**Hand-over after the visit: robot end stage for a wafer handling machine**

The customer builds wafer handling machines. They need a self-contained, motor-driven rotary module that swings a cassette holder through a quarter turn and back. They take 200 a year and want a build cost under US$900.

- **Load:** 4 kg, centred up to 50 mm off a horizontal axis, in the plane of the holder's mounting face. Seen from the front, the heavy side swings from 3.5° above horizontal right to 86.5° below.
- **Motion:** 90° in 3.5 s, 20 swings an hour, 16 hours a day. Each end adjusts 8° either way and repeats within 0.5°. The load stays put when power goes. Even after a drive failure, it must not pass a nominal end by more than 15°.
- **Host lugs:** two M8 threads, one 28 mm left of the axis and 38 above, the other 141 right and 64 below. We need 5 mm of sideways adjustment each way.
- **Holder:** its face is 69 mm in front of the lugs. It has four M6 threads on a 35 mm circle, 3 mm access holes at the same angles on a 53 mm circle, and a 20 mm centre bore. It must level by 1°.
- **Holder's foot:** 50 mm wide, centred 113.5 mm from the axis on the heavy side, its sole 14 mm in front of the lugs. The holder flexes, so at both ends the foot needs a soft rest within 1 mm, good for a 50 N push.
- **Room:** 240 mm wide, 210 high, 160 behind the lugs. Mass up to 3.5 kg.
- **Host cable:** M12, eight poles. It brings reversible 24 V at 0.3 A, 24 V at 0.1 A that drops with the emergency stop, steady 24 V, and two inputs that each block one direction while open.
- **Surroundings:** clean-room air, no vacuum. No flaking finish or creeping grease.
- **Service:** drive parts must be replaceable without losing the end settings.

We are a general machine shop with assembly benches. Foundries, moulders, sheet-metal shops, platers, grinders and catalogue houses are within reach.

---

### What the quarter turn asks for

The worst torque comes with the load out sideways: 4 × 9.81 × 0.05 = 2.0 N m. Accelerating the load adds little: with the mass at 50 mm the inertia is 0.01 kg m², so 3 rad/s² takes 0.03 N m. Speed is 90° in 3.5 s, or 26°/s. The duty is light, about 19 minutes of running a day.

The 40 N load hangs 69 mm in front of the lugs, so the bearings need a real span. Depths below count from the front face of the base plate, whose rear face lies on the lugs.

### Fitting a drive into 160 mm

| Choice | Taken | Alternative and why it loses |
|---|---|---|
| Motor position | Beside the bearing housing, shaft to the rear | In line with the output: housing 78 + coupling 20 + gearmotor 79 = 177 mm behind the lugs. Behind the belt: 105 + 79 − 8 = 176 mm |
| Link to the output | Toothed belt, 80:18 | Open gears need grease and add backlash. A 60-tooth pulley gives only 2.2 N m against 2.0 |
| Belt pitch | 3 mm, six teeth in mesh on the small pulley | 5.08 mm on the same diameter leaves three |
| End sensing | Two optical switches on the output | A motor encoder costs more, needs a counter that the host lacks, and misses belt and gear play |
| Frame | Plate with bolted housing and cheeks | One casting needs a pattern and the same machining afterwards, for 200 a year |

The cost aim settles the encoder question. It also points to a brushed catalogue gearmotor and plain deep-groove bearings.

### The force path from motor to holder

The gearmotor is 32 mm across, 24 V, 5 W, 369:1, with a power-off brake. Belt centres are 63.5 mm, and each run is set to 70 N.

| Link | Asked | Given |
|---|---|---|
| Output torque | 2.0 N m | 0.7 × 4.44 × 0.95 = 2.95, say 2.9 N m rated; 4.2 at the host's current limit |
| Speed | 26°/s | 24 rpm × 18/80 = 32°/s |
| Belt | 2.0 / 0.0382 = 52 N; 1.0 / 0.0086 = 116 N in a stall | The slack run still holds 70 − 58 = 12 N in a stall |
| Gearhead shaft | 135 N × 11.2 mm = 1.5 N m | 220 N × 10 mm = 2.2 N m |
| Rear bearing | Belt 135 × 80/50 = 216 N, plus load 40 × 81/50 = 65 N | 6003, about 3 kN static |
| Brake | 2.0 / (4.44 × 369) = 1.2 mN m | 10 mN m |

The gearhead's shaft load shapes the motor carrier. A hollow boss brings the motor face 7.5 mm further back. Without it the belt would pull 18.7 mm from the face, or 2.5 N m, and the brake end would run into the base plate. As built, 2 mm remains there.

### Keeping the shaft in place

Two shielded 6003 bearings stand 50 mm apart in one bore, so one chucking aligns them. A locknut clamps both inner rings and their spacer against the shaft's collar. The rear outer ring sits between a circlip and the cap and locates the shaft both ways. The front one floats on a 98 N wave spring, which takes up the play.

The holder's flange sits on the 18 mm shaft nose with an M10 screw and a 3 mm drive pin. A bar through the shaft's cross hole holds it while the screw is tightened.

### Ends that can be set, and ends that can't be passed

Each switch slides 9° either way in arc slots. A flag on the shaft's tail darkens it. From the earliest trip to the hard stop is 9 + 9 + 3 = 21°, and the flag covers 27.8°, so a tripped switch stays dark. The switches conduct while lit, so a broken lead also blocks travel.

A 5 mm pin in the large pulley runs in a notch in the housing's rim and stops the output 12° past each nominal end. Being on the output side, it works without the belt, though not against a free fall. At either stop the load pulls away from it, so a stall puts 4.2 / 0.032 = 131 N on the pin, 7 mm from the pulley: 75 MPa in bending. Running into a stop at full speed adds the rotor's energy; what that does to pin, belt and gearhead must be calculated before release.

Two posts stand at the foot's end positions. They are M8 set screws with acetal tips, threaded through the base plate and kept from turning by a nylon patch. Once the holder is level, a hex key from behind sets each tip 0.5 mm short of the sole. At 9° of trim the foot has moved 18 mm, and its 50 mm width still covers the 5.5 mm tip.

### Pieces for 200 a year

Lots this small suit bar, plate and laser-cut sheet, with no tooling to pay off.

| Pieces | Material | Process and what it asks of the shape |
|---|---|---|
| Base plate, mount cheeks, motor carrier | 6061-T6, black anodised | Milled; in plate and carrier, all that locates the drive is reachable from one side |
| Bearing housing, bearing cap, standoffs, flag hub | 6061-T6, black anodised | Turned; both bearing seats in one straight bore |
| Bearing spacer | 6061-T6 | Turned |
| Large pulley | 6061-T6, black anodised | Cut from toothed stock, bored true to the teeth |
| Shaft, output flange | Stainless 303 | Turned; bare metal where parts slide, screw or get handled |
| Sensor plate, pulley flange, flag, socket bracket | 5052-H32, black anodised | Laser cut; two holes in the sensor plate reamed for the standoffs' spigots, the last two pieces folded once |

Bought parts are the gearmotor, small pulley, belt, bearings, spring, circlip, locknut, switches, connectors, the large pulley's key, pins, leads, ties, wire clip, label, rest posts, screws, nuts and washers.

### Leads

Both switch leads follow the lower standoff forward. With the four motor and brake wires they end in an M12 socket on a bracket behind the plate. Keyed plugs at motor and switches allow each to be changed alone.

### Building it and getting back in

1. Dowels and housing go on the plate, then spring, shaft with front bearing, spacer, circlip, rear bearing, nut and cap.
2. The large pulley follows with its stop pin, then cheeks, socket bracket and the motor on its carrier.
3. Belt and small pulley go on together. Two screws draw the carrier outward, and four clamp it.
4. Standoffs, switches, flag, leads, rests and output flange finish the unit.

Before any repair that slackens the belt, the holder comes off, as the brake then no longer holds it. For a new belt, the carrier is slackened, and the small pulley and the damper named below come off. The loop is about 278 mm round inside its teeth and passes over the pulley's 86 mm flange (270 mm round). It leaves through the open side of the sensor plate, past the first switch's lead, and over the flag. The switches stay where they are.

For bearings or large pulley, the sensor plate comes off with its switches on it. The standoffs end in spigots, and two of these fit the plate with 0.04 mm of play, which is less than 0.1° at the switches, 35.5 mm out. Screw holes alone would leave 0.4 mm, or 0.6°. The long standoffs give sideways by the tenth of a millimetre that the holes' spacing may be off.

### Check against the brief

The model doesn't yet include the one-way damper required below.

| Target | Verdict |
|---|---|
| 4 kg at 50 mm | Met by calculation: 2.9 N m rated against 2.0 |
| 90° in 3.5 s | Not yet shown: 2.8 s at full speed leaves 0.7 s for the ramps, which are to be worked out with the motor rotor's inertia |
| Ends adjust 8° | Met: 9° |
| Repeat within 0.5° | To be tested; that is 0.3 mm at the flag, and the motor must stop quickly |
| Load held without power | Met by calculation while the belt is whole |
| No more than 15° past an end | Met in a stall: 12°. Missed after a belt failure without the damper named below: stopping 2 J in the last 3°, or 1.7 mm at the pin, takes about 1,200 N, almost 700 MPa, which bends the pin. The shock with the damper is to be tested |
| Lugs, 5 mm sideways | Met: 7 mm each way with M8, if the left lug reaches no more than 8 mm from its thread's centre toward the housing, which the customer is to be asked |
| Holder face, levelling 1° | Met: 69 mm; 1° is 0.9 mm across the jack screws, just over one turn. They stand behind the access holes on the 53 mm circle; 7.2 mm holes on the 35 mm circle take the M6 screws, and the 16 mm head of the centre screw clears the 20 mm bore |
| Soft rests, 50 N | Met by calculation: the gap is 0.5 mm with the holder flat on its flange, and 1° of tilt, about the flange's rim, moves the foot (113.5 + 31) × 0.0175 = 2.5 mm forward or (113.5 − 31) × 0.0175 = 1.4 mm back, too far for a fixed post. These posts can follow by 4.5 mm either way, and are set after levelling. 50 N puts less than 3 MPa on the tip |
| 240 × 210 × 160 mm | Met without the damper: 212 wide over the sensor plate, 189 high, 139 behind the lugs. The damper has to fit in the other 21 mm |
| 3.5 kg | Estimated 2.9 kg, which leaves 0.6 kg for the damper; to be weighed |
| Host cable and supply | Met: motor 0.22 A rated of 0.3 A, brake 0.08 A of 0.1 A |
| Duty | Brush and brake life to be tested, at about 78 running hours and 80,000 stops in 250 days |
| Clean air | Low-outgassing bearing grease and anodising serve it; the gearhead's grease, the damper's seal, the zinc on gearmotor and locknut, and dust from the open belt and the brushes are to be tested |
| Service without resetting | Met by layout for belt, small pulley and gearmotor; the belt's way out is to be tried on the first unit. For bearings and large pulley, the sensor plate comes off and returns within 0.1° on its spigots. The flag hub comes off too, and its return to its angle is to be tried; until then the ends need a check after such a repair |
| US$900 | Not costed; all pieces and the damper are to be priced before release. Stock gearmotor, no encoder, standard bearings and no tooling serve it |

Weak spots, of which the first and the last stay open:

- If the belt breaks, the brake no longer holds the load, which can drop about 2 J onto the stop pin, or hit a hand on its way. Before release, a sealed one-way damper on the shaft's tail must let it sink at about the drive's own 32°/s. That takes 2.0 N m of drag, on the way down only, against 2.9 rated; its size and price are to be worked out.
- The wall between the stop notch and the cap's recess is 1 mm, and 0.5 mm at the recess's chamfered mouth. The pin strikes the notch's ends, not this wall.
- The gearhead's 220 N rating must be confirmed with its supplier before release.

design.py (build123d, millimetres) builds the pieces and their assembly, and ends with product, the parts list, where each made piece names the folder of its shop programs. Its other words: bodies: what moves as one, the first standing still; joins: how the copies of a body hold; joints: a tree, each at 0 in the pose drawn; flexible: thin and springy; stops: copies that meet at the end of a range; couples: gears, screws, belts and cables; cables: drawn only; order: each copy with the way it comes from, and how far; show: about six seconds of the product at work; stands: false if it is held, hung or bolted down; mounted: what a wall, door or bench holds; part_of: the larger machine; in_place: wound, tied or threaded where it sits; yearly: how many are made in a year; spec: the ratings, loads, sizes and flows of such a product; drives: what moves each axis; tools: tool points with their payload. Part 1 of 2:

FILE: design.py
"""Robot end stage: a belt-driven quarter-turn module for a wafer handler.

Sizes that end in _Y are depths behind the front face of the base plate. Places are (right, up) from the
output axis, and angles run anticlockwise from the right, both as seen from the flange side.
"""
import math

from build123d import *


EDGE = 0.3  # broken edge
LEAD = 0.5  # lead-in chamfer
SLIP = 0.04  # off a spigot that is pushed in by hand
CLOSE = 0.02  # off a seat that must run true
DRILL_POINT = 140
PITCH = {3: 0.5, 4: 0.7, 5: 0.8, 10: 1.5}
TAP_DRILL = {3: 2.5, 4: 3.3, 5: 4.2, 10: 8.5}
CLEARANCE = {3: 3.4, 4: 4.5, 5: 5.5}
CAP_HEAD = {3: (5.5, 2.5), 4: (7, 3), 5: (8.5, 4), 10: (16, 8)}  # across, key
FLAT_HEAD = {3: (6.72, 2), 5: (11.2, 3)}
BUTTON_HEAD = {3: (5.7, 2), 4: (7.6, 2.5)}
SET_KEY = {3: 1.5, 4: 2, 5: 2.5, 8: 4}
PIN_D, PIN_TIGHT, PIN_FREE = 3, 2.98, 3.05  # dowel pins, and the reamers for their pressed and their free end
WASHER_T = 0.5

# Base plate
PLATE_W, PLATE_H, PLATE_T, PLATE_CORNER = 204, 189, 8, 2
AXIS_X, AXIS_Z = 48, 121  # the output axis, from the left and the lower edge
HOST_SLOTS, HOST_SLOT_L, HOST_SLOT_W = [(-28, 38), (141, -64)], 22, 10  # for the host's M8 or 3/8 inch bolts
PILOT_D = 33
HOUSING_CIRCLE, HOUSING_SCREWS = 58, 6
CBORE_D, CBORE_DEPTH = 9.5, 5
LABEL_AT, LABEL_W, LABEL_H, LABEL_T = (141.3, 46), 11.5, 34, 0.1

# Rest posts, a quarter turn apart
SWING = 90
POST_R, POST_ANGLE = 113.5, 3.5
POST_D, POST_L, POST_H = 8, 20, 5.5  # set screws, drawn at their height for a holder that lies flat on its flange
TIP_D, TIP_L, TIP_STEM_D, TIP_STEM, TIP_PRESS = 5.5, 2, 3.5, 3, 0.05

# Bearing housing, for two shielded 6003-2Z bearings. The rear one locates the shaft both ways, between retaining ring and cap;
# the front one's outer ring floats, and a wave spring preloads the pair through it.
BEARING_BORE, BEARING_D, BEARING_W, INNER_RING_D = 17, 35, 10, 22.8
FRONT_BEARING_Y, REAR_BEARING_Y = 15, 65
BEARING_FIT = 0.01  # H7 in the housing; k5 on the front seat, g6 on the rear one
HOUSING_D, HOUSING_END_Y, NOSE_BORE = 70, 86, 19.5
WAIST_D, WAIST_Y = 52, (20, 70)
SPRING_D, SPRING_BORE, SPRING_T, SPRING_WAVES, SPRING_GAP, SPRING_SQUEEZE = 34.3, 27.5, 0.4, 4, 2, 0.2
SPRING_SEAT_BORE, NOSE_END_Y = 27, 10
SPRING_Y = FRONT_BEARING_Y - SPRING_GAP
CIRCLIP_T, CIRCLIP_BORE, CIRCLIP_GROOVE_D, CIRCLIP_GROOVE_W = 1.5, 30.2, 37, 1.6  # DIN 472
CIRCLIP_Y = REAR_BEARING_Y - CIRCLIP_T
SHOULDER_BORE = 30  # the cap touches the outer ring only
CAP_D, CAP_T, CAP_CIRCLE, CAP_SCREWS, CAP_TAP = 55.5, 3, 45, 3, 8
CAP_RECESS_D, CAP_RECESS = 56, 3.2  # deeper than the cap is thick, so that it clamps the ring at any tolerance

# Output flange
POSE = 26
FLANGE_D, FLANGE_T, FLANGE_Y = 62, 11, -61
FLANGE_HOLES, FLANGE_CIRCLE, FLANGE_HOLE_D, FLANGE_SINK_D, FLANGE_SINK_ANGLE = 4, 35, 7.2, 11, 120
JACK_CIRCLE, JACK_SUNK = 53, 0.6
FLANGE_BORE, FLANGE_RECESS = 10.2, 4
DRIVE_PIN_R, DRIVE_PIN_L, DRIVE_PIN_IN = 7.4, 6, 3.8
LOCK_WASHER_T, LOCK_WASHER_GAP, LOCK_WASHER_ANGLE = 2.5, 1, 115
KNURLS = 48
PAYLOAD_OFFSET = 50

# Shaft
SHAFT_D, CROSS_HOLE_D, CROSS_HOLE_Y = 18, 5.5, -14.5
NOSE_Y = FLANGE_Y + FLANGE_T - FLANGE_RECESS
NOSE_TAP = 19
NOTCH_W, NOTCH_L, NOTCH_FLOOR = 3.04, 3.9, 5.7  # takes the drive pin
COLLAR_D, COLLAR_Y, SPACER_D, SPACER_BORE = 21, 11, 22, 17.1
RELIEF_D, RELIEF_W = 16.6, 1  # clears the front bearing's corner (R0.3, ISO 582), so that its ring seats on the collar
NUT_PITCH, NUT_D, NUT_H = 1, 28, 8.6  # clamps both inner rings and their spacer against the collar
NUT_Y = REAR_BEARING_Y + BEARING_W
THREAD_Y = NUT_Y - 1.5 * NUT_PITCH
SEAT_D, TAIL_D, TAIL_Y, TAIL_END_Y = 14, 10, 134, 147
KEY_W, KEY_L, KEY_Y, KEY_DEPTH, KEYWAY_TOP = 5, 20, 106, 3, 9.3  # DIN 6885 A
TAIL_FLAT, TAIL_FLAT_L = 4.3, 6

# Belt drive: HTD 3M to ISO 13050, 9 wide
# The belt is set to 70 N a run: 5 N at the middle of a run press it in by 1.
BELT_PITCH, BELT_W, BELT_TEETH, BELT_Y = 3, 9, 96, 95.7
BELT_BACK, BELT_CORD, FLANK_ANGLE = 1.2, 0.38, 7
BELT_TOOTH_R, BELT_TOOTH_H, BELT_ROOT_R = 0.87, 1.2, 0.25
GROOVE_R, GROOVE_DEPTH, TOOTH_TIP_R = 0.91, 1.28, 0.3
LARGE_TEETH, SMALL_TEETH = 80, 18
MOTOR_X = 63.5  # centre distance of this belt
PULLEY_Y, PULLEY_W = 90, 15
PULLEY_L, PULLEY_HUB_D, PULLEY_SET_Z = 28, 30, 22
GUIDE_D, GUIDE_T = 86, 1.5  # the large pulley's flange
GUIDE_BORE, GUIDE_CIRCLE, GUIDE_SCREWS, GUIDE_TAP = 30.3, 50, 4, 7
PINION_W, PINION_FLANGE_T, PINION_HUB_D, PINION_HUB_L = 10, 1, 20, 8  # its hub is outboard, so that the belt runs close to the gearhead
PINION_Y = BELT_Y + (BELT_W - PINION_W) / 2 - PINION_FLANGE_T
PINION_L = PINION_FLANGE_T + PINION_W + PINION_HUB_L
PINION_SET_Z = PINION_L - PINION_HUB_L / 2
SET_ANGLES, PINION_SET_ANGLES = (0, 120), (0, 90)  # two set screws in each pulley, the first on the key or flat

# End stops: a pin in the large pulley, opposite its key, runs in a notch in the housing's rim
STOP_PIN_D, STOP_PIN_TIGHT, STOP_PIN_L, STOP_PIN_IN, STOP_R, STOP_PIN_ANGLE = 5, 4.98, 20, 10, 32, 180
STOP_NOTCH_R, STOP_NOTCH_DEPTH, STOP_CORNER = 29, 7, 2.8
OVERRUN = 3  # degrees from a switch's furthest setting to the stop

# Motor mount
MOUNT_XS, MOUNT_Z = (54, 75), 36.5
CHEEK_T, CHEEK_LEFT, CHEEK_NOTCH_X, CHEEK_END_Y = 10, 45, 78, 74
CHEEK_RIGHT, CHEEK_NOTCH_Y, CHEEK_NOTCH_R = 88, 54, 5.5
MOUNT_TAP, CLAMP_TAP = 12, 10
DOWEL_BESIDE, DOWEL_L, DOWEL_IN = 8.5, 10, 4.5  # a dowel to the right of each screw, clear of its counterbore
DOWEL_XS = [x + DOWEL_BESIDE for x in MOUNT_XS]
PIN_ROOM = 0.8  # a dowel's hole runs this far past it
CARRIER_LEFT, CARRIER_RIGHT, CARRIER_T, LIP_X, LIP_H = 43.5, 93, 10.5, 84.5, 10.5
CARRIER_H = 2 * MOUNT_Z + CHEEK_T
TONGUE_L, TONGUE_W, TONGUE_H = 28, 2 * MOUNT_Z - CHEEK_T - 0.2, 1  # guides the carrier between the cheeks
CLAMP_XS, SLACK, TAKE_UP = (53, 73), 6.5, 1.5  # the carrier's travel toward the shaft and away from it
CLAMP_POCKET_W, CARRIER_FLOOR = 8.3, 4
BOSS_D, BOSS_H, BOSS_FLOOR, MOTOR_POCKET_D = 37, 7.5, 3, 32.5  # a hollow boss on the carrier's rear brings the gearhead up to the belt
TENSION_Y, TENSION_L = 67.6, 20

# Gearmotor: precision planetary head, motor and spring-applied brake in one unit
GEARHEAD_D, GEARHEAD_L, MOTOR_D, MOTOR_L, BRAKE_D, BRAKE_L = 32, 43, 26, 25, 28, 11
MOTOR_PILOT_D, MOTOR_PILOT_H, MOTOR_CIRCLE, MOTOR_SCREWS, MOTOR_TAP = 20, 2, 26, 4, 6
MOTOR_SHAFT_D, MOTOR_SHAFT_L, MOTOR_FLAT, MOTOR_FLAT_L, MOTOR_JOURNAL = 6, 25, 2.5, 12, 12
HEADER_BACK, HEADER_R, HEADER_WALL = GEARHEAD_L + MOTOR_L, 21, 0.8  # the socket for motor and brake
MOTOR_Y = CHEEK_END_Y + CARRIER_T + BOSS_H - BOSS_FLOOR

# Sensor plate on its standoffs
STANDOFF_D, STANDOFF_R = 8, 52.3
STANDOFF_ANGLES = (71.5, -78, 228)
STANDOFF_SEAT_D, STANDOFF_SEAT, STANDOFF_TAP = 8.1, 1, 12
SPIGOT_D, SPIGOT_L, SPIGOT_HOLES = 4.5, 1.5, (4.5, 4.8, 4.5)  # the two that stand furthest apart locate the sensor plate
SENSOR_PLATE_D, SENSOR_PLATE_T, SENSOR_PLATE_Y, SENSOR_PLATE_EDGE = 112, 2, 124.5, 20.5
BELT_GATE = 36  # open to the straight edge: the belt is changed through it and over the flag
TRIM_R, TRIM = 45, 9  # outer arc slot: radius, and degrees each way
RIM_TIE_ANGLE, EDGE_TIE_Z = 97, 37
TIE_SLOT_L, TIE_SLOT_W, TIE_WEB = 3.6, 1.6, 2  # under each of the two ties

# Slotted optical switch of the L pattern, and its flag
SWITCH_L, SWITCH_W, SWITCH_H, SWITCH_EAR, SWITCH_HOLES = 26, 6.4, 15.5, 3.2, 19
SWITCH_BODY, SWITCH_GAP, SWITCH_BASE = 13.4, 5, 6.5  # the beam crosses the gap 2 below the fork's tips
SWITCH_MOUTH = 7.5  # its socket stands out of the side of the base, along the plate
FLAG_R = TRIM_R - SWITCH_HOLES / 2
FLAG_T, FLAG_W, FLAG_TAB, FLAG_BEND_R, FLAG_BORE, FLAG_TAPER = 1.5, 17, 10, 1.5, 10.3, (8, 26)
FLAG_FACE = FLAG_R - 1.2  # the tab's inner face: its middle and its corners clear the fork alike
FLAG_HUB_D, FLAG_HUB_L, FLAG_CIRCLE = 30, 10, 22
FLAG_Y = TAIL_Y + FLAG_HUB_L
# Each switch trips on the flag's leading edge, so they stand the swing and the flag's width apart, each in the middle of its slots.
# The flag spans more than 2 * TRIM + OVERRUN: at any setting a switch stays dark from its trip to the end stop.
FLAG_ARC = 2 * math.degrees(math.atan(FLAG_W / 2 / FLAG_FACE))
FIRST_SWITCH = 88
SWITCH_ANGLES = (FIRST_SWITCH, FIRST_SWITCH + SWING + FLAG_ARC)
FLAG_TURN = FIRST_SWITCH + FLAG_ARC / 2 - POST_ANGLE - 90  # on its hub
TRIPS = (POST_ANGLE - POSE, POST_ANGLE - POSE + SWING)
END_STOPS = (TRIPS[0] - TRIM - OVERRUN, TRIPS[1] + TRIM + OVERRUN)

# Socket for the host's cable: M12 A-coded, IEC 61076-2-101
SOCKET_AT, SOCKET_Y = (20, -76), 27
BRACKET_T, BRACKET_W, BRACKET_FOOT, BRACKET_LEG, BRACKET_BEND_R, BRACKET_CORNER = 2, 30, 24, 32, 2, 2
BRACKET_SCREW_X, BRACKET_SCREW_PITCH, BRACKET_TAP = 18, 19, 5
SOCKET_D, SOCKET_PITCH, SOCKET_FLAT, SOCKET_PLAY = 12, 1, 5.3, 0.1
SOCKET_TAIL, SOCKET_COLLAR, SOCKET_NOSE = 13, 3, 9
PLUG_D, PLUG_L, PLUG_NUT_L = 15, 38, 13

# Harness
MOTOR_PLUG, SWITCH_PLUG = (4.1, 10.7, 7.5, 5), (3, 4.3, 5, 3.5)  # thick, wide, long, and how deep it goes in
PLUG_KEY, PLUG_CATCH, MOTOR_PLUG_PITCH = 1, 0.35, 2.5
LEAD_D, CORE_D, MOTOR_WIRE_D, HOST_CABLE_D, SLEEVE_D, CUFF_D = 2.6, 1.1, 1.6, 5, 5.2, 4
TIE_W, TIE_T, TIE_HEAD, TIE_BEND = 2.5, 0.9, 4.4, 0.2
WIRE_CLIP_AT, WIRE_CLIP_W, WIRE_CLIP_T = (98, -36), 12.5, 1.2


def polar(radius, angle):
    return radius * math.cos(math.radians(angle)), radius * math.sin(math.radians(angle))


def ring(circle, count, start=0):
    return [polar(circle / 2, start + 360 * k / count) for k in range(count)]


def pitch_radius(teeth):
    return teeth * BELT_PITCH / math.tau


def tip_radius(teeth):
    return pitch_radius(teeth) - BELT_CORD


def drill_depth(thread, depth):
    """A blind tapped hole is drilled two pitches deeper than its thread."""
    return depth + 2 * PITCH[thread]


def point_length(d):
    return d / 2 / math.tan(math.radians(DRILL_POINT / 2))


HOUSING_HOLES = ring(HOUSING_CIRCLE, HOUSING_SCREWS)
CAP_HOLES = ring(CAP_CIRCLE, CAP_SCREWS)
GUIDE_HOLES = ring(GUIDE_CIRCLE, GUIDE_SCREWS, 45)
MOTOR_HOLES = ring(MOTOR_CIRCLE, MOTOR_SCREWS, 45)
FLAG_HOLES = ring(FLAG_CIRCLE, 2, 90)
FLAG_HUB_HOLES = ring(FLAG_CIRCLE, 2, 90 - FLAG_TURN)
STOP_PIN_AT = polar(STOP_R, STOP_PIN_ANGLE)
MOUNT_HOLES = [(x, side * MOUNT_Z) for side in (1, -1) for x in MOUNT_XS]
DOWEL_HOLES = [(x, side * MOUNT_Z) for side in (1, -1) for x in DOWEL_XS]
CLAMP_HOLES = [(x, side * MOUNT_Z) for side in (1, -1) for x in CLAMP_XS]
CLAMP_SLOTS = [(x - MOTOR_X + (SLACK - TAKE_UP) / 2, z) for x, z in CLAMP_HOLES]
STANDOFF_HOLES = [polar(STANDOFF_R, angle) for angle in STANDOFF_ANGLES]
POST_HOLES = [polar(POST_R, POST_ANGLE), polar(POST_R, POST_ANGLE - SWING)]
BRACKET_HOLES = [(SOCKET_AT[0] + BRACKET_SCREW_X, SOCKET_AT[1] + side * BRACKET_SCREW_PITCH / 2) for side in (1, -1)]

# Turned outlines, corner by corner with z rising: (diameter, z) or (diameter, z, chamfer)
HOUSING_NOSE = [(PILOT_D - SLIP, 0, EDGE), (PILOT_D - SLIP, PLATE_T), (HOUSING_D, PLATE_T, LEAD)]
HOUSING_WAIST = [(HOUSING_D, WAIST_Y[0]), (WAIST_D, WAIST_Y[0]), (WAIST_D, WAIST_Y[1]), (HOUSING_D, WAIST_Y[1])]
HOUSING_OUT = [*HOUSING_NOSE, *HOUSING_WAIST, (HOUSING_D, HOUSING_END_Y, LEAD)]
HOUSING_IN = [(NOSE_BORE, 0), (NOSE_BORE, NOSE_END_Y), (SPRING_SEAT_BORE, NOSE_END_Y), (SPRING_SEAT_BORE, SPRING_Y),
              (BEARING_D + BEARING_FIT, SPRING_Y), (BEARING_D + BEARING_FIT, HOUSING_END_Y - CAP_RECESS, 2 * LEAD),
              (CAP_RECESS_D, HOUSING_END_Y - CAP_RECESS), (CAP_RECESS_D, HOUSING_END_Y, LEAD)]
SPACER_L = REAR_BEARING_Y - FRONT_BEARING_Y - BEARING_W
SPACER_OUT = [(SPACER_D, 0, EDGE), (SPACER_D, SPACER_L, EDGE)]
SPACER_IN = [(SPACER_BORE, 0, EDGE), (SPACER_BORE, SPACER_L, EDGE)]
CAP_L = HOUSING_END_Y - REAR_BEARING_Y - BEARING_W
CAP_OUT = [(BEARING_D - SLIP, 0, LEAD), (BEARING_D - SLIP, CAP_L - CAP_T), (CAP_D, CAP_L - CAP_T, LEAD), (CAP_D, CAP_L, EDGE)]
CAP_IN = [(SHOULDER_BORE, 0, EDGE), (SHOULDER_BORE, CAP_L, EDGE)]
SHAFT_OUT = [(SHAFT_D - CLOSE, NOSE_Y, LEAD), (SHAFT_D - CLOSE, COLLAR_Y), (COLLAR_D, COLLAR_Y, EDGE), (COLLAR_D, FRONT_BEARING_Y, EDGE),
             (BEARING_BORE + BEARING_FIT, FRONT_BEARING_Y), (BEARING_BORE + BEARING_FIT, FRONT_BEARING_Y + BEARING_W),
             (BEARING_BORE - BEARING_FIT, FRONT_BEARING_Y + BEARING_W + 2), (BEARING_BORE - BEARING_FIT, PULLEY_Y, 0.7),
             (SEAT_D - CLOSE, PULLEY_Y), (SEAT_D - CLOSE, TAIL_Y, LEAD), (TAIL_D - CLOSE, TAIL_Y), (TAIL_D - CLOSE, TAIL_END_Y, LEAD)]
FLANGE_FLOOR = FLANGE_T - FLANGE_RECESS
FLANGE_OUT = [(FLANGE_D, 0, LEAD), (FLANGE_D, FLANGE_T, LEAD)]
FLANGE_IN = [(FLANGE_BORE, 0), (FLANGE_BORE, FLANGE_FLOOR), (SHAFT_D, FLANGE_FLOOR), (SHAFT_D, FLANGE_T, EDGE)]
PULLEY_HUB_OUT = [(PULLEY_HUB_D, 0), (PULLEY_HUB_D, PULLEY_L, LEAD)]
PULLEY_IN = [(SEAT_D, 0, EDGE), (SEAT_D, PULLEY_L, EDGE)]
FLAG_HUB_OUT = [(FLAG_HUB_D, 0, LEAD), (FLAG_HUB_D, FLAG_HUB_L, LEAD)]
FLAG_HUB_IN = [(TAIL_D, 0, EDGE), (TAIL_D, FLAG_HUB_L, EDGE)]
STANDOFF_L = SENSOR_PLATE_Y - PLATE_T + STANDOFF_SEAT
STANDOFF_OUT = [(STANDOFF_D, 0, EDGE), (STANDOFF_D, STANDOFF_L, EDGE),
                (SPIGOT_D - SLIP, STANDOFF_L), (SPIGOT_D - SLIP, STANDOFF_L + SPIGOT_L, EDGE)]

STANDING = (Align.CENTER, Align.CENTER, Align.MIN)
HANGING = (Align.CENTER, Align.CENTER, Align.MAX)


def chamfered(corners):
    """(radius, z) points of a closed run of corners, with their chamfers cut."""
    plain = [Vector(corner[0] / 2, corner[1]) for corner in corners]
    points = []
    for k, corner in enumerate(corners):
        if len(corner) == 2:
            points.append(plain[k])
        else:
            points += [plain[k] + (plain[n % len(plain)] - plain[k]).normalized() * corner[2] for n in (k - 1, k + 1)]
    return [(point.X, point.Y) for point in points]


def half_section(outside, inside=None):
    """The sketch that a round piece is revolved from."""
    inside = inside or [(0, outside[0][1]), (0, outside[-1][1])]
    with BuildSketch(Plane.XZ) as section:
        Polygon(*dict.fromkeys(chamfered([*outside, *reversed(inside)])), align=None)
    return section.sketch


def blind_hole(d, depth):
    """What a drill and a chamfer take out, from z = 0 down."""
    with BuildPart() as hole:
        revolve(half_section([(0, -depth - point_length(d)), (d, -depth), (d, -EDGE), (d + 2 * EDGE, 0)]), Axis.Z)
    return hole.part


def tapped_hole(thread, depth):
    """A blind tapped hole, from z = 0 down."""
    with BuildPart() as hole:
        revolve(half_section([(thread, -depth), (thread, -EDGE), (thread + 2 * EDGE, 0)]), Axis.Z)
        add(blind_hole(TAP_DRILL[thread], drill_depth(thread, depth)))
    return hole.part


def underside(z):
    """The face at height z that looks down."""
    return Plane((0, 0, z), x_dir=(1, 0, 0), z_dir=(0, 0, -1))


def radial(angle, z):
    """A plane on the axis at height z that looks outward at this angle."""
    return Plane((0, 0, z), x_dir=(0, 0, 1), z_dir=(*polar(1, angle), 0))


def groove_line(rim, radius, depth, blend):
    """A pulley's groove or a belt's tooth, from the origin toward -x: a round end and flared flanks, blended into a rim of this radius."""
    heel = Vector(radius - depth, 0) + Vector(polar(radius, 90 + FLANK_ANGLE))
    mouth = heel + Vector(polar(radius, FLANK_ANGLE))
    with BuildSketch() as disc:
        with Locations((-rim, 0)):
            Circle(rim)
        with BuildLine():
            Polyline(heel, mouth, (mouth.X, -mouth.Y), (heel.X, -heel.Y))
            ThreePointArc(heel, (-depth, 0), (heel.X, -heel.Y))
        make_face(mode=Mode.SUBTRACT)
        fillet(disc.vertices().sort_by(Axis.X)[-2:], blend)
    return Wire(disc.edges().sort_by(SortBy.LENGTH)[:-1])


def toothed_outline(places, rims, *form):
    """The area inside a closed, anticlockwise row of grooves, each on its plane and in a rim of its own radius."""
    lines = {rim: groove_line(rim, *form) for rim in set(rims)}
    ends = [[place.from_local_coords(lines[rim].vertices().sort_by(Axis.Y)[k].center()) for k in (0, -1)] for place, rim in zip(places, rims)]
    lands = [Edge.make_tangent_arc(start, place.z_dir.cross(start - place.from_local_coords((-rim, 0))), end)
             for place, rim, (_, start), (end, _) in zip(places, rims, ends, ends[1:] + ends[:1])]
    with BuildSketch() as outline:
        with BuildLine():
            add([place * lines[rim] for place, rim in zip(places, rims)] + lands)
        make_face()
    return outline.sketch


def toothed_section(teeth):
    places = [Plane(place) for place in PolarLocations(tip_radius(teeth), teeth).local_locations]
    return toothed_outline(places, [tip_radius(teeth)] * teeth, GROOVE_R, GROOVE_DEPTH, TOOTH_TIP_R)


def stop_notch():
    """The stop pin's way, as it lies in the housing; it runs out through the rim."""
    pin = math.degrees(math.asin(STOP_PIN_D / 2 / STOP_R))
    first, last = STOP_PIN_ANGLE - POSE - END_STOPS[1] - pin, STOP_PIN_ANGLE - POSE - END_STOPS[0] + pin
    with BuildSketch() as notch:
        with BuildLine():
            inner, outer = [CenterArc((0, 0), radius, first, last - first) for radius in (STOP_NOTCH_R, HOUSING_D / 2 + STOP_CORNER)]
            Line(inner @ 0, outer @ 0)
            Line(inner @ 1, outer @ 1)
        make_face()
        fillet(notch.vertices(), STOP_CORNER)
    return notch.sketch


# ---------------------------------------------------------------- made pieces

def make_base_plate():
    """Origin on the output axis; the front face is z = 0."""
    with BuildPart() as plate:
        with BuildSketch():
            with Locations((PLATE_W / 2 - AXIS_X, PLATE_H / 2 - AXIS_Z)):
                RectangleRounded(PLATE_W, PLATE_H, PLATE_CORNER)
            Circle(PILOT_D / 2, mode=Mode.SUBTRACT)
            with Locations(*HOST_SLOTS):
                SlotOverall(HOST_SLOT_L, HOST_SLOT_W, mode=Mode.SUBTRACT)
        extrude(amount=-PLATE_T)
        levels = plate.edges().group_by(Axis.Z)
        chamfer(levels[0] + levels[-1], EDGE)
        with Locations(*HOUSING_HOLES):
            CounterSinkHole(CLEARANCE[5] / 2, FLAT_HEAD[5][0] / 2, counter_sink_angle=90)
        with Locations(*MOUNT_HOLES, *STANDOFF_HOLES):
            CounterBoreHole(CLEARANCE[5] / 2, CBORE_D / 2, CBORE_DEPTH)
        with Locations(*POST_HOLES):
            CounterSinkHole(POST_D / 2, POST_D / 2 + EDGE, counter_sink_angle=90)
        # Standoff seats, dowel holes and the bracket's threads in the rear face
        with Locations(*[Location((x, y, -PLATE_T), (180, 0, 0)) for x, y in STANDOFF_HOLES]):
            CounterSinkHole(STANDOFF_SEAT_D / 2, STANDOFF_SEAT_D / 2 + EDGE, STANDOFF_SEAT, 90)
        with Locations(*[Location((x, y, -PLATE_T), (180, 0, 0)) for x, y in DOWEL_HOLES]):
            add(blind_hole(PIN_TIGHT, DOWEL_IN + PIN_ROOM), mode=Mode.SUBTRACT)
        with Locations(*[Location((x, y, -PLATE_T), (180, 0, 0)) for x, y in BRACKET_HOLES]):
            add(tapped_hole(3, BRACKET_TAP), mode=Mode.SUBTRACT)
    return plate.part


def make_bearing_housing():
    with BuildPart() as housing:
        revolve(half_section(HOUSING_OUT, HOUSING_IN), Axis.Z)
        with Locations((0, 0, CIRCLIP_Y)):
            Cylinder(CIRCLIP_GROOVE_D / 2, CIRCLIP_GROOVE_W, align=STANDING, mode=Mode.SUBTRACT)
        with Locations(underside(PLATE_T)), Locations(*HOUSING_HOLES):
            CounterSinkHole(5 / 2, 5 / 2 + EDGE, WAIST_Y[0] - PLATE_T, 90)
        with Locations((0, 0, HOUSING_END_Y - CAP_RECESS)), Locations(*CAP_HOLES):
            add(tapped_hole(3, CAP_TAP), mode=Mode.SUBTRACT)
        with BuildSketch(Plane.XY.offset(HOUSING_END_Y)):
            add(stop_notch())
        extrude(amount=-STOP_NOTCH_DEPTH, mode=Mode.SUBTRACT)
    return housing.part


def make_bearing_spacer():
    with BuildPart() as spacer:
        revolve(half_section(SPACER_OUT, SPACER_IN), Axis.Z)
    return spacer.part


def make_bearing_cap():
    with BuildPart() as cap:
        revolve(half_section(CAP_OUT, CAP_IN), Axis.Z)
        with Locations((0, 0, CAP_L)), Locations(*CAP_HOLES):
            CounterSinkHole(CLEARANCE[3] / 2, FLAT_HEAD[3][0] / 2, counter_sink_angle=90)
    return cap.part


def make_shaft():
    """z is the depth behind the plate's front face; notch, cross hole, keyway and flat all look along +x."""
    with BuildPart() as shaft:
        revolve(half_section(SHAFT_OUT), Axis.Z)
        with BuildSketch(Plane.XZ):
            with Locations((RELIEF_D / 2, FRONT_BEARING_Y)):
                Rectangle(COLLAR_D, RELIEF_W, align=Align.MIN)
        revolve(axis=Axis.Z, mode=Mode.SUBTRACT)
        with Locations(underside(NOSE_Y)):
            add(tapped_hole(10, NOSE_TAP), mode=Mode.SUBTRACT)
        with BuildSketch(radial(0, NOSE_Y).offset(NOTCH_FLOOR)):
            SlotOverall(2 * NOTCH_L, NOTCH_W)
        extrude(amount=SHAFT_D, mode=Mode.SUBTRACT)
        with Locations(radial(0, CROSS_HOLE_Y)):
            Hole(CROSS_HOLE_D / 2)
        with BuildSketch(radial(0, KEY_Y).offset(SEAT_D / 2 - KEY_DEPTH)):
            SlotOverall(KEY_L, KEY_W)
        extrude(amount=SEAT_D, mode=Mode.SUBTRACT)
        with BuildSketch(radial(0, FLAG_Y - FLAG_HUB_L / 2).offset(TAIL_FLAT)):
            Rectangle(TAIL_FLAT_L, TAIL_D)
        extrude(amount=TAIL_D, mode=Mode.SUBTRACT)
    return shaft.part


def make_output_flange():
    """The outer face is z = 0."""
    with BuildPart() as flange:
        revolve(half_section(FLANGE_OUT, FLANGE_IN), Axis.Z)
        with Locations(underside(0)):
            with PolarLocations(FLANGE_CIRCLE / 2, FLANGE_HOLES):
                CounterSinkHole(FLANGE_HOLE_D / 2, FLANGE_SINK_D / 2, counter_sink_angle=FLANGE_SINK_ANGLE)
            with PolarLocations(JACK_CIRCLE / 2, FLANGE_HOLES):
                CounterSinkHole(5 / 2, 5 / 2 + EDGE, counter_sink_angle=90)
        with Locations((DRIVE_PIN_R, 0, FLANGE_FLOOR)):
            Cylinder(PIN_TIGHT / 2, DRIVE_PIN_IN + PIN_ROOM, align=HANGING, mode=Mode.SUBTRACT)
    return flange.part


def make_large_pulley():
    with BuildPart() as pulley:
        with BuildSketch():
            add(toothed_section(LARGE_TEETH))
            Circle(PULLEY_HUB_D / 2, mode=Mode.SUBTRACT)
        extrude(amount=PULLEY_W)
        revolve(half_section(PULLEY_HUB_OUT, PULLEY_IN), Axis.Z)
        with BuildSketch():
            Rectangle(KEYWAY_TOP, KEY_W, align=(Align.MIN, Align.CENTER))
        extrude(amount=PULLEY_L, mode=Mode.SUBTRACT)
        with Locations(Location((*STOP_PIN_AT, 0), (180, 0, 0))):
            add(blind_hole(STOP_PIN_TIGHT, STOP_PIN_IN + PIN_ROOM), mode=Mode.SUBTRACT)
        with Locations((0, 0, PULLEY_W)), Locations(*GUIDE_HOLES):
            add(tapped_hole(3, GUIDE_TAP), mode=Mode.SUBTRACT)
        with Locations(*[radial(angle, PULLEY_SET_Z) for angle in SET_ANGLES]):
            Cylinder(4 / 2, PULLEY_HUB_D, align=STANDING, mode=Mode.SUBTRACT)
    return pulley.part


def make_pulley_flange():
    with BuildPart() as flange:
        with BuildSketch():
            Circle(GUIDE_D / 2)
            Circle(GUIDE_BORE / 2, mode=Mode.SUBTRACT)
            with Locations(*GUIDE_HOLES):
                Circle(CLEARANCE[3] / 2, mode=Mode.SUBTRACT)
        extrude(amount=GUIDE_T)
    return flange.part


def make_mount_cheek():
    """Lies flat, its foot on y = 0, with x from its left edge."""
    length, notch = CHEEK_END_Y - PLATE_T, (CHEEK_NOTCH_X - CHEEK_LEFT, CHEEK_NOTCH_Y - PLATE_T)
    with BuildPart() as cheek:
        with BuildSketch() as outline:
            Rectangle(CHEEK_RIGHT - CHEEK_LEFT, length, align=Align.MIN)
            with Locations(notch):
                Rectangle(length, length, align=Align.MIN, mode=Mode.SUBTRACT)
            fillet(outline.vertices().sort_by_distance((*notch, 0))[0], CHEEK_NOTCH_R)
        extrude(amount=CHEEK_T / 2, both=True)
        with Locations(*[Location((x - CHEEK_LEFT, 0, 0), (90, 0, 0)) for x in MOUNT_XS]):
            add(tapped_hole(5, MOUNT_TAP), mode=Mode.SUBTRACT)
        with Locations(*[Location((x - CHEEK_LEFT, 0, 0), (90, 0, 0)) for x in DOWEL_XS]):
            add(blind_hole(PIN_FREE, DOWEL_L - DOWEL_IN + PIN_ROOM), mode=Mode.SUBTRACT)
        with Locations(*[Location((x - CHEEK_LEFT, length, 0), (-90, 0, 0)) for x in CLAMP_XS]):
            add(tapped_hole(4, CLAMP_TAP), mode=Mode.SUBTRACT)
    return cheek.part


def make_motor_carrier():
    """Origin on the motor's axis; the face that slides on the cheeks is z = 0, and the lip stands on it."""
    left, right, lip = CARRIER_LEFT - MOTOR_X, CARRIER_RIGHT - MOTOR_X, LIP_X - MOTOR_X
    from_left = (Align.MIN, Align.CENTER, Align.MIN)
    with BuildPart() as carrier:
        with Locations((left, 0, -CARRIER_T)):
            Box(right - left, CARRIER_H, CARRIER_T, align=from_left)
        with Locations((lip, 0, 0)):
            Box(right - lip, CARRIER_H, LIP_H, align=from_left)
        with Locations((left, 0, 0)):
            Box(TONGUE_L, TONGUE_W, TONGUE_H, align=from_left)
        with Locations((0, 0, -CARRIER_T)):
            Cylinder(BOSS_D / 2, BOSS_H, align=HANGING)
        with Locations((0, 0, CHEEK_END_Y - MOTOR_Y)):
            Cylinder(MOTOR_POCKET_D / 2, CARRIER_T + BOSS_H, align=STANDING, mode=Mode.SUBTRACT)
            CounterSinkHole(MOTOR_PILOT_D / 2, MOTOR_PILOT_D / 2 + EDGE, counter_sink_angle=90)
            with Locations(*MOTOR_HOLES):
                Hole(CLEARANCE[3] / 2)
        with BuildSketch():
            with Locations(*CLAMP_SLOTS):
                SlotCenterToCenter(SLACK + TAKE_UP, CLEARANCE[4])
        extrude(amount=-CARRIER_T, mode=Mode.SUBTRACT)
        with BuildSketch(Plane.XY.offset(-CARRIER_FLOOR)):
            with Locations(*CLAMP_SLOTS):
                SlotCenterToCenter(SLACK + TAKE_UP, CLAMP_POCKET_W)
        extrude(amount=-CARRIER_T, mode=Mode.SUBTRACT)
        with BuildSketch(Plane.YZ.offset(lip)):
            with Locations(*[(side * MOUNT_Z, CHEEK_END_Y - TENSION_Y) for side in (1, -1)]):
                Circle(4 / 2)
        extrude(amount=right - lip, mode=Mode.SUBTRACT)
    return carrier.part


def make_standoff():
    with BuildPart() as standoff:
        revolve(half_section(STANDOFF_OUT), Axis.Z)
        with Locations(underside(0)):
            add(tapped_hole(5, STANDOFF_TAP), mode=Mode.SUBTRACT)
        with Locations((0, 0, STANDOFF_L + SPIGOT_L)):
            add(tapped_hole(3, STANDOFF_TAP), mode=Mode.SUBTRACT)
    return standoff.part


def make_sensor_plate():
    with BuildPart() as plate:
        with BuildSketch() as outline:
            Circle(SENSOR_PLATE_D / 2)
            with Locations((SENSOR_PLATE_EDGE, 0)):
                Rectangle(SENSOR_PLATE_D, SENSOR_PLATE_D, align=(Align.MIN, Align.CENTER), mode=Mode.SUBTRACT)
            with Locations((SENSOR_PLATE_EDGE, 0)):
                SlotCenterToCenter(2 * SENSOR_PLATE_EDGE, BELT_GATE, mode=Mode.SUBTRACT)
            fillet(outline.vertices().group_by(Axis.X)[-1], PLATE_CORNER)
            with PolarLocations(SENSOR_PLATE_D / 2 - TIE_WEB - TIE_SLOT_W / 2, 1, RIM_TIE_ANGLE):
                SlotOverall(TIE_SLOT_L, TIE_SLOT_W, 90, mode=Mode.SUBTRACT)
            with Locations((SENSOR_PLATE_EDGE - TIE_WEB - TIE_SLOT_W / 2, EDGE_TIE_Z)):
                SlotOverall(TIE_SLOT_L, TIE_SLOT_W, 90, mode=Mode.SUBTRACT)
            for at, d in zip(STANDOFF_HOLES, SPIGOT_HOLES):
                with Locations(at):
                    Circle(d / 2, mode=Mode.SUBTRACT)
            for angle in SWITCH_ANGLES:
                for radius in (TRIM_R, TRIM_R - SWITCH_HOLES):
                    SlotArc(Edge.make_circle(radius, start_angle=angle - TRIM, end_angle=angle + TRIM), CLEARANCE[3], mode=Mode.SUBTRACT)
        extrude(amount=SENSOR_PLATE_T)
    return plate.part


def make_flag_hub():
    with BuildPart() as hub:
        revolve(half_section(FLAG_HUB_OUT, FLAG_HUB_IN), Axis.Z)
        with Locations(*FLAG_HUB_HOLES):
            Hole(3 / 2)
        with Locations(radial(0, FLAG_HUB_L / 2)):
            Cylinder(4 / 2, FLAG_HUB_D, align=STANDING, mode=Mode.SUBTRACT)
    return hub.part


def flag_outline(reach):
    """The flag's eye, with its arm laid flat along +y as far as reach."""
    flank = [(FLAG_HUB_D / 2, 0), (FLAG_HUB_D / 2, FLAG_TAPER[0]), (FLAG_W / 2, FLAG_TAPER[1]), (FLAG_W / 2, reach)]
    with BuildSketch() as outline:
        Circle(FLAG_HUB_D / 2)
        Polygon(*flank, *[(-x, y) for x, y in reversed(flank)], align=None)
        Circle(FLAG_BORE / 2, mode=Mode.SUBTRACT)
        with Locations(*FLAG_HOLES):
            Circle(CLEARANCE[3] / 2, mode=Mode.SUBTRACT)
    return outline.sketch


def make_flag():
    outer = FLAG_FACE + FLAG_T
    with BuildPart() as flag:
        extrude(flag_outline(outer), FLAG_T)
        with Locations((0, FLAG_FACE + FLAG_T / 2, 0)):
            Box(FLAG_W, FLAG_T, FLAG_TAB, align=STANDING)
        fillet(flag.edges().sort_by_distance((0, FLAG_FACE, FLAG_T))[0], FLAG_BEND_R)
        fillet(flag.edges().sort_by_distance((0, outer, 0))[0], FLAG_BEND_R + FLAG_T)
    return flag.part


def socket_cutout():
    """A round hole with a flat, which keeps the socket from turning."""
    with BuildSketch() as cutout:
        Circle(SOCKET_D / 2 + SOCKET_PLAY)
        with Locations((0, SOCKET_FLAT + SOCKET_PLAY)):
            Rectangle(SOCKET_D, SOCKET_D, align=(Align.CENTER, Align.MIN), mode=Mode.SUBTRACT)
    return cutout.sketch


def make_socket_bracket():
    """The foot lies on z = 0; the leg stands at x = 0."""
    from_heel = (Align.MIN, Align.CENTER, Align.MIN)
    with BuildPart() as bracket:
        Box(BRACKET_FOOT, BRACKET_W, BRACKET_T, align=from_heel)
        Box(BRACKET_T, BRACKET_W, BRACKET_LEG, align=from_heel)
        fillet(bracket.edges().sort_by_distance((BRACKET_T, 0, BRACKET_T))[0], BRACKET_BEND_R)
        fillet(bracket.edges().sort_by_distance((0, 0, 0))[0], BRACKET_BEND_R + BRACKET_T)
        fillet(bracket.edges().filter_by(Axis.Z).group_by(Axis.X)[-1] + bracket.edges().filter_by(Axis.X).group_by(Axis.Z)[-1], BRACKET_CORNER)
        with Locations((BRACKET_SCREW_X, 0)), GridLocations(0, BRACKET_SCREW_PITCH, 1, 2):
            Hole(CLEARANCE[3] / 2)
        with BuildSketch(Plane((0, 0, SOCKET_Y - PLATE_T), x_dir=(0, 0, -1), z_dir=(1, 0, 0))):
            add(socket_cutout())
        extrude(amount=BRACKET_T, mode=Mode.SUBTRACT)
    return bracket.part


# ---------------------------------------------------------------- bought pieces

def hexagon(across_flats, z):
    with BuildSketch(Plane.XY.offset(z)) as outline:
        RegularPolygon(across_flats / 2, 6, major_radius=False)
    return outline.sketch


def make_cap_screw(d, length):
    head, key = CAP_HEAD[d]
    with BuildPart() as screw:
        revolve(half_section([(d, -length, min(0.12 * d, 0.6)), (d, 0), (head, 0), (head, d, 0.08 * d)]), Axis.Z)
        extrude(hexagon(key, d), -0.55 * d, mode=Mode.SUBTRACT)
    return screw.part


def make_centre_screw():
    """M10 cap screw with a straight knurl round its head and a countersunk mouth to its socket."""
    with BuildPart() as screw:
        add(make_cap_screw(10, 25))
        with BuildSketch(Plane.XY.offset(2)):
            with PolarLocations(CAP_HEAD[10][0] / 2, KNURLS, 180 / KNURLS):
                Rectangle(0.35, 0.35, rotation=45)
        extrude(amount=6.6, mode=Mode.SUBTRACT)
        with Locations((0, 0, 10)):
            Cone(CAP_HEAD[10][1] / 2 - EDGE, CAP_HEAD[10][1] / 2 + 1, 0.8, align=HANGING, mode=Mode.SUBTRACT)
    return screw.part


def make_flat_screw(d, length):
    head, key = FLAT_HEAD[d]
    with BuildPart() as screw:
        revolve(half_section([(d, -length, 0.1 * d), (d, (d - head) / 2), (head, 0)]), Axis.Z)
        extrude(hexagon(key, 0), -0.44 * d, mode=Mode.SUBTRACT)
    return screw.part


def make_button_screw(d, length):
    head, key = BUTTON_HEAD[d]
    rim, crown = (head / 2, 0.08 * d), (0.42 * d, 0.55 * d)
    with BuildPart() as screw:
        with BuildSketch(Plane.XZ):
            with BuildLine():
                Polyline(crown, (0, crown[1]), (0, 0), (rim[0], 0), rim)
                RadiusArc(crown, rim, 0.6 * head)
            make_face()
        revolve(axis=Axis.Z)
        revolve(half_section([(d, -length, 0.12 * d), (d, 0)]), Axis.Z)
        extrude(hexagon(key, crown[1]), -0.33 * d, mode=Mode.SUBTRACT)
    return screw.part


def make_set_screw(d, length):
    with BuildPart() as screw:
        revolve(half_section([(d, -length, 0.12 * d), (d, 0, 0.08 * d)]), Axis.Z)
        extrude(hexagon(SET_KEY[d], 0), -0.39 * length, mode=Mode.SUBTRACT)
    return screw.part


def make_rest_post():
    """Set screw, bored for its tip; its socket's end is z = 0."""
    with BuildPart() as post:
        add(make_set_screw(POST_D, POST_L))
        with Locations((0, 0, -POST_L)):
            Cylinder(TIP_STEM_D / 2, TIP_STEM + PIN_ROOM, align=STANDING, mode=Mode.SUBTRACT)
    return post.part


def make_rest_tip():
    """Lies as it sits in its post."""
    stem = TIP_STEM_D + TIP_PRESS
    with BuildPart() as tip:
        revolve(half_section([(TIP_D, -POST_L - TIP_L, EDGE), (TIP_D, -POST_L), (stem, -POST_L), (stem, TIP_STEM - POST_L, EDGE)]), Axis.Z)
    return tip.part


def make_nut(d, across_flats, height):
    corners = across_flats / math.cos(math.radians(30))
    bevel = (corners - across_flats) / 2 + 0.2
    with BuildPart() as nut:
        revolve(half_section([(corners + 0.2, 0, bevel), (corners + 0.2, height, bevel)], [(d, 0), (d, height)]), Axis.Z)
        extrude(hexagon(across_flats, 0), height, mode=Mode.INTERSECT)
    return nut.part


def make_washer(bore, d, thickness):
    with BuildPart() as washer:
        Cylinder(d / 2, thickness, align=STANDING)
        Hole(bore / 2)
    return washer.part


def make_lock_washer():
    """Split spring washer, pressed flat by the centre screw."""
    d = CAP_HEAD[10][0]
    with BuildPart() as washer:
        revolve(half_section([(d, 0, EDGE), (d, LOCK_WASHER_T, EDGE)], [(FLANGE_BORE, 0), (FLANGE_BORE, LOCK_WASHER_T)]), Axis.Z)
        with Locations((d / 2, 0, LOCK_WASHER_T / 2)):
            Box(d / 2, LOCK_WASHER_GAP, d, rotation=(30, 0, 0), mode=Mode.SUBTRACT)
    return washer.part


def make_pin(d, length):
    with BuildPart() as pin:
        revolve(half_section([(d, 0, 0.1 * d), (d, length, 0.1 * d)]), Axis.Z)
    return pin.part


def make_key():
    with BuildPart() as key:
        with BuildSketch():
            SlotOverall(KEY_L, KEY_W)
        extrude(amount=KEY_W)
    return key.part


def make_inner_ring():
    with BuildPart() as inner:
        revolve(half_section([(INNER_RING_D, 0), (INNER_RING_D, BEARING_W)], [(BEARING_BORE, 0, EDGE), (BEARING_BORE, BEARING_W, EDGE)]), Axis.Z)
    return inner.part


def make_outer_ring():
    """With both shields, which lie a little below its faces."""
    bore = INNER_RING_D + 0.1
    inside = [(SHOULDER_BORE, 0), (SHOULDER_BORE, EDGE), (bore, EDGE), (bore, BEARING_W - EDGE), (SHOULDER_BORE, BEARING_W - EDGE), (SHOULDER_BORE, BEARING_W)]
    with BuildPart() as outer:
        revolve(half_section([(BEARING_D, 0, EDGE), (BEARING_D, BEARING_W, EDGE)], inside), Axis.Z)
    return outer.part


def make_wave_spring():
    """Drawn higher than its gap, so that it presses."""
    rise = (SPRING_GAP + SPRING_SQUEEZE - SPRING_T) / 2
    rims = [Edge.make_spline([(*polar(d / 2, angle), rise * (1 - math.cos(math.radians(SPRING_WAVES * angle)))) for angle in range(0, 360, 15)], periodic=True)
            for d in (SPRING_BORE, SPRING_D)]
    with BuildPart() as spring:
        add(Solid.extrude(Face.make_surface_from_curves(*rims), (0, 0, SPRING_T)))
    return spring.part


def make_retaining_ring():
    """As it sits in its groove, with two eyes for the pliers."""
    eyes = [polar(CIRCLIP_BORE / 2 - 0.4, angle) for angle in (70, 110)]
    with BuildPart() as circlip:
        with BuildSketch():
            Circle((CIRCLIP_GROOVE_D - CLOSE) / 2)
            Circle(CIRCLIP_BORE / 2, mode=Mode.SUBTRACT)
            Rectangle(6, CIRCLIP_GROOVE_D, align=(Align.CENTER, Align.MIN), mode=Mode.SUBTRACT)
            with Locations(*eyes):
                Circle(2.3)
                Circle(2.5 / 2, mode=Mode.SUBTRACT)
        extrude(amount=CIRCLIP_T)
    return circlip.part


def make_locknut():
    with BuildPart() as nut:
        revolve(half_section([(NUT_D, 0, 1.5), (NUT_D, NUT_H, 1)], [(BEARING_BORE, 0, EDGE), (BEARING_BORE, NUT_H, EDGE)]), Axis.Z)
        with PolarLocations(NUT_D / 2, 4):
            Box(4, 4, NUT_H, align=STANDING, mode=Mode.SUBTRACT)
    return nut.part


LARGE_R, SMALL_R = pitch_radius(LARGE_TEETH), pitch_radius(SMALL_TEETH)
LEAVE = math.degrees(math.acos((LARGE_R - SMALL_R) / MOTOR_X))  # the belt leaves both pulleys at this angle, above and below
BELT_RUN = MOTOR_X * math.sin(math.radians(LEAVE))
LARGE_WRAP, SMALL_WRAP = LARGE_R * math.radians(360 - 2 * LEAVE), SMALL_R * math.radians(2 * LEAVE)
FIRST_TOOTH = LARGE_R * math.radians(POSE - LEAVE) % BELT_PITCH
# The small pulley's grooves meet the belt's teeth, and its set screws look away from the output shaft.
PINION_POSE = math.degrees((FIRST_TOOTH - LARGE_WRAP - BELT_RUN - SMALL_WRAP) % BELT_PITCH / SMALL_R) + LEAVE


def belt_point(along, inward):
    """A point inside the belt's cord, so far along it from where it runs onto the top of the large pulley."""
    def large(angle):
        return Vector(polar(LARGE_R - inward, angle))

    def small(angle):
        return Vector(polar(SMALL_R - inward, angle)) + Vector(MOTOR_X, 0)

    if along < LARGE_WRAP:
        return large(LEAVE + math.degrees(along / LARGE_R))
    along -= LARGE_WRAP
    if along < BELT_RUN:
        return large(-LEAVE) + (small(-LEAVE) - large(-LEAVE)) * (along / BELT_RUN)
    along -= BELT_RUN
    if along < SMALL_WRAP:
        return small(math.degrees(along / SMALL_R) - LEAVE)
    return small(LEAVE) + (large(LEAVE) - small(LEAVE)) * ((along - SMALL_WRAP) / BELT_RUN)


def belt_loop(inward):
    """The area inside a line that runs so far inside the belt's cord."""
    large = [belt_point(LARGE_WRAP * k / 2, inward) for k in range(3)]
    small = [belt_point(LARGE_WRAP + BELT_RUN + SMALL_WRAP * k / 2, inward) for k in range(3)]
    with BuildSketch() as loop:
        with BuildLine():
            ThreePointArc(*large)
            Line(large[2], small[0])
            ThreePointArc(*small)
            Line(small[2], large[0])
        make_face()
    return loop.sketch

def make_belt():
    stations = [FIRST_TOOTH + k * BELT_PITCH for k in range(BELT_TEETH)]
    roots = [Plane(belt_point(along, BELT_CORD), x_dir=belt_point(along, 0) - belt_point(along, 1), z_dir=(0, 0, 1)) for along in stations]
    rims = [tip_radius(SMALL_TEETH if 0 < along - LARGE_WRAP - BELT_RUN < SMALL_WRAP else LARGE_TEETH) for along in stations]
    with BuildPart() as belt:
        with BuildSketch():
            add(belt_loop(BELT_CORD - BELT_BACK))
            add(toothed_outline(roots, rims, BELT_TOOTH_R, BELT_TOOTH_H, BELT_ROOT_R), mode=Mode.SUBTRACT)
        extrude(amount=BELT_W)
    return belt.part


def make_small_pulley():
    """The belt runs between its flange, at z = 0, and its hub."""
    hub = PINION_L - PINION_HUB_L
    with BuildPart() as pulley:
        extrude(toothed_section(SMALL_TEETH), hub)
        revolve(half_section([(PINION_HUB_D, 0), (PINION_HUB_D, PINION_FLANGE_T, LEAD)]), Axis.Z)
        revolve(half_section([(PINION_HUB_D, hub, LEAD), (PINION_HUB_D, PINION_L, LEAD)]), Axis.Z)
        with Locations(underside(0)):
            CounterSinkHole(MOTOR_SHAFT_D / 2, MOTOR_SHAFT_D / 2 + EDGE, counter_sink_angle=90)
        with Locations(*[radial(angle, PINION_SET_Z) for angle in PINION_SET_ANGLES]):
            Cylinder(4 / 2, PINION_HUB_D, align=STANDING, mode=Mode.SUBTRACT)
    return pulley.part


def plug_section(thick, wide):
    """One corner is cut off, so that the plug goes in one way only."""
    with BuildSketch() as section:
        Rectangle(thick, wide)
        chamfer(section.vertices().sort_by_distance((-thick, -wide, 0))[0], PLUG_KEY)
    return section.sketch


def plug_pocket(thick, wide, length, depth):
    """The room for a lead's plug, from z = 0 down, with the window that its catch snaps into."""
    with BuildPart() as pocket:
        extrude(plug_section(thick + SLIP, wide + SLIP), -depth)
        with Locations((thick / 2, 0, -depth / 2)):
            Box(2, 1.8, 1.2 + SLIP)
    return pocket.part


def make_lead_plug(thick, wide, length, depth):
    """The socket's mouth is z = 0."""
    with BuildPart() as plug:
        extrude(plug_section(thick, wide), -depth)
        extrude(plug_section(thick, wide), length - depth)
        with BuildSketch(Plane.XZ):
            with Locations((thick / 2, -depth / 2)):
                Polygon((0, -0.6), (PLUG_CATCH, 0.3), (PLUG_CATCH, 0.6), (0, 0.6), align=None)
        extrude(amount=0.8, both=True)
    return plug.part


def make_gearmotor():
    """The mounting face is z = 0; the socket looks along +x."""
    brake = -GEARHEAD_L - MOTOR_L
    outside = [(BRAKE_D, brake - BRAKE_L, 1), (BRAKE_D, brake), (MOTOR_D, brake), (MOTOR_D, -GEARHEAD_L),
               (GEARHEAD_D, -GEARHEAD_L, LEAD), (GEARHEAD_D, 0, LEAD),
               (MOTOR_PILOT_D - SLIP, 0), (MOTOR_PILOT_D - SLIP, MOTOR_PILOT_H, EDGE)]
    with BuildPart() as motor:
        revolve(half_section(outside), Axis.Z)
        with Locations((0, 0, -MOTOR_JOURNAL)):
            Cylinder((MOTOR_SHAFT_D + SLIP) / 2, GEARHEAD_L, align=STANDING, mode=Mode.SUBTRACT)
        with Locations(*MOTOR_HOLES):
            Cylinder(3 / 2, MOTOR_TAP, align=HANGING, mode=Mode.SUBTRACT)
        with Locations(radial(0, -HEADER_BACK).offset(HEADER_R)):
            Box(MOTOR_PLUG[0] + 2 * HEADER_WALL, MOTOR_PLUG[1] + 2 * HEADER_WALL, HEADER_R, align=HANGING)
            add(plug_pocket(*MOTOR_PLUG), mode=Mode.SUBTRACT)
    return motor.part


def make_gearmotor_shaft():
    with BuildPart() as shaft:
        revolve(half_section([(MOTOR_SHAFT_D - CLOSE, -MOTOR_JOURNAL), (MOTOR_SHAFT_D - CLOSE, MOTOR_SHAFT_L, EDGE)]), Axis.Z)
        with Locations((MOTOR_FLAT, 0, MOTOR_SHAFT_L)):
            Box(MOTOR_SHAFT_D, MOTOR_SHAFT_D, MOTOR_FLAT_L, align=(Align.MIN, Align.CENTER, Align.MAX), mode=Mode.SUBTRACT)
    return shaft.part


def make_optical_switch():
    """It stands on z = 0, with its beam along x; the socket looks along +y."""
    with BuildPart() as switch:
        with BuildSketch():
            SlotOverall(SWITCH_L, SWITCH_W)
            with GridLocations(SWITCH_HOLES, 0, 2, 1):
                Circle(3.2 / 2, mode=Mode.SUBTRACT)
        extrude(amount=SWITCH_EAR)
        Box(SWITCH_BODY, SWITCH_W, SWITCH_H, align=STANDING)
        with Locations((0, 0, SWITCH_BASE)):
            Box(SWITCH_GAP, SWITCH_W, SWITCH_H, align=STANDING, mode=Mode.SUBTRACT)
        with Locations(radial(90, SWITCH_BASE / 2).offset(SWITCH_MOUTH)):
            Box(SWITCH_PLUG[0] + 2 * HEADER_WALL, SWITCH_PLUG[1] + 2 * HEADER_WALL, SWITCH_MOUTH, align=HANGING)
            add(plug_pocket(*SWITCH_PLUG), mode=Mode.SUBTRACT)
    return switch.part


def make_socket():
    """Its collar bears on z = 0; the threaded tail with the crimp contacts points to -z."""
    with BuildPart() as socket:
        revolve(half_section([(SOCKET_D, -SOCKET_TAIL, LEAD), (SOCKET_D, SOCKET_COLLAR + SOCKET_NOSE, LEAD)]), Axis.Z)
        with Locations((0, SOCKET_FLAT, 0)):
            Box(SOCKET_D, SOCKET_D, SOCKET_TAIL, align=(Align.CENTER, Align.MIN, Align.MAX), mode=Mode.SUBTRACT)
        extrude(hexagon(PLUG_D + 1, 0), SOCKET_COLLAR)
    return socket.part


def make_plug():
    outside = [(PLUG_D, 0, LEAD), (PLUG_D, PLUG_NUT_L, LEAD), (PLUG_D - 2, PLUG_NUT_L), (PLUG_D - 2, PLUG_L - 10), (HOST_CABLE_D + 3, PLUG_L)]
    with BuildPart() as plug:
        revolve(half_section(outside), Axis.Z)
        Cylinder(SOCKET_D / 2, SOCKET_NOSE, align=STANDING, mode=Mode.SUBTRACT)
    return plug.part


def make_label():
    with BuildPart() as label:
        with BuildSketch():
            RectangleRounded(LABEL_W, LABEL_H, 1)
        extrude(amount=LABEL_T)
    return label.part


def make_tie(length, width, bend, head):
    """A cable tie drawn round a bundle of this section; its head stands on the +y side, at x = head."""
    with BuildPart() as tie:
        with BuildSketch():
            RectangleRounded(length + 2 * TIE_T, width + 2 * TIE_T, bend + TIE_T)
            RectangleRounded(length, width, bend, mode=Mode.SUBTRACT)
        extrude(amount=TIE_W / 2, both=True)
        with Locations((head, width / 2 + TIE_T / 4, 0)):
            Box(TIE_HEAD, 3 * TIE_T, TIE_HEAD, align=(Align.CENTER, Align.MIN, Align.CENTER))
    return tie.part


def make_wire_clip():
    """The four wires of motor and brake pass under its bridge along y."""
    with BuildPart() as clip:
        with BuildSketch():
            RectangleRounded(WIRE_CLIP_W, WIRE_CLIP_W, WIRE_CLIP_T)
        extrude(amount=WIRE_CLIP_T)
        with Locations((0, 0, WIRE_CLIP_T)):
            Box(4 * MOTOR_WIRE_D + 2 * WIRE_CLIP_T, WIRE_CLIP_W / 3, MOTOR_WIRE_D + WIRE_CLIP_T, align=STANDING)
            Box(4 * MOTOR_WIRE_D, WIRE_CLIP_W, MOTOR_WIRE_D, align=STANDING, mode=Mode.SUBTRACT)
    return clip.part


# ---------------------------------------------------------------- places

def rearward(depth, place=(0, 0), angle=0):
    """At this depth and place, with the piece's z pointing to the rear."""
    return Location((place[0], depth, AXIS_Z + place[1]), (-90, 0, -angle))


def forward(depth, place=(0, 0), angle=0):
    """At this depth and place, with the piece's z pointing to the front."""
    return Location((place[0], depth, AXIS_Z + place[1]), (90, 0, angle))


def spot(right, up, depth):
    return [right, depth, AXIS_Z + up]


def way(right, up, back=0):
    return [right, back, up]


def outward(angle):
    return way(*polar(1, angle))


def copies(name, count):
    return [f"{name}-{k + 1}" for k in range(count)]


def thread(d, start, end, male=False, pitch=None):
    return {"male": male, "d": d, "pitch": pitch or PITCH[d], "from": list(start), "to": list(end)}


def cable(d, finish, *stations):
    """Each station: (right, up, depth) and the way that the cable runs there."""
    return {"d": d, "finish": finish, "through": [["frame", spot(*at), way(*heading)] for at, heading in stations]}


PULLEY_PLACE = rearward(PULLEY_Y, angle=POSE)
PINION_PLACE = rearward(PINION_Y, (MOTOR_X, 0), PINION_POSE)
FLAG_HUB_PLACE = rearward(TAIL_Y, angle=POSE)
SOCKET_PLACE = Plane(spot(*SOCKET_AT, SOCKET_Y), x_dir=(0, 1, 0), z_dir=(-1, 0, 0)).location
SWITCH_Y = SENSOR_PLATE_Y + SENSOR_PLATE_T
SWITCH_SCREWS = [polar(radius, angle) for angle in SWITCH_ANGLES for radius in (TRIM_R, TRIM_R - SWITCH_HOLES)]
SWITCH_WAYS = (SWITCH_ANGLES[0] - 90, SWITCH_ANGLES[1] + 90)  # their sockets look away from each other
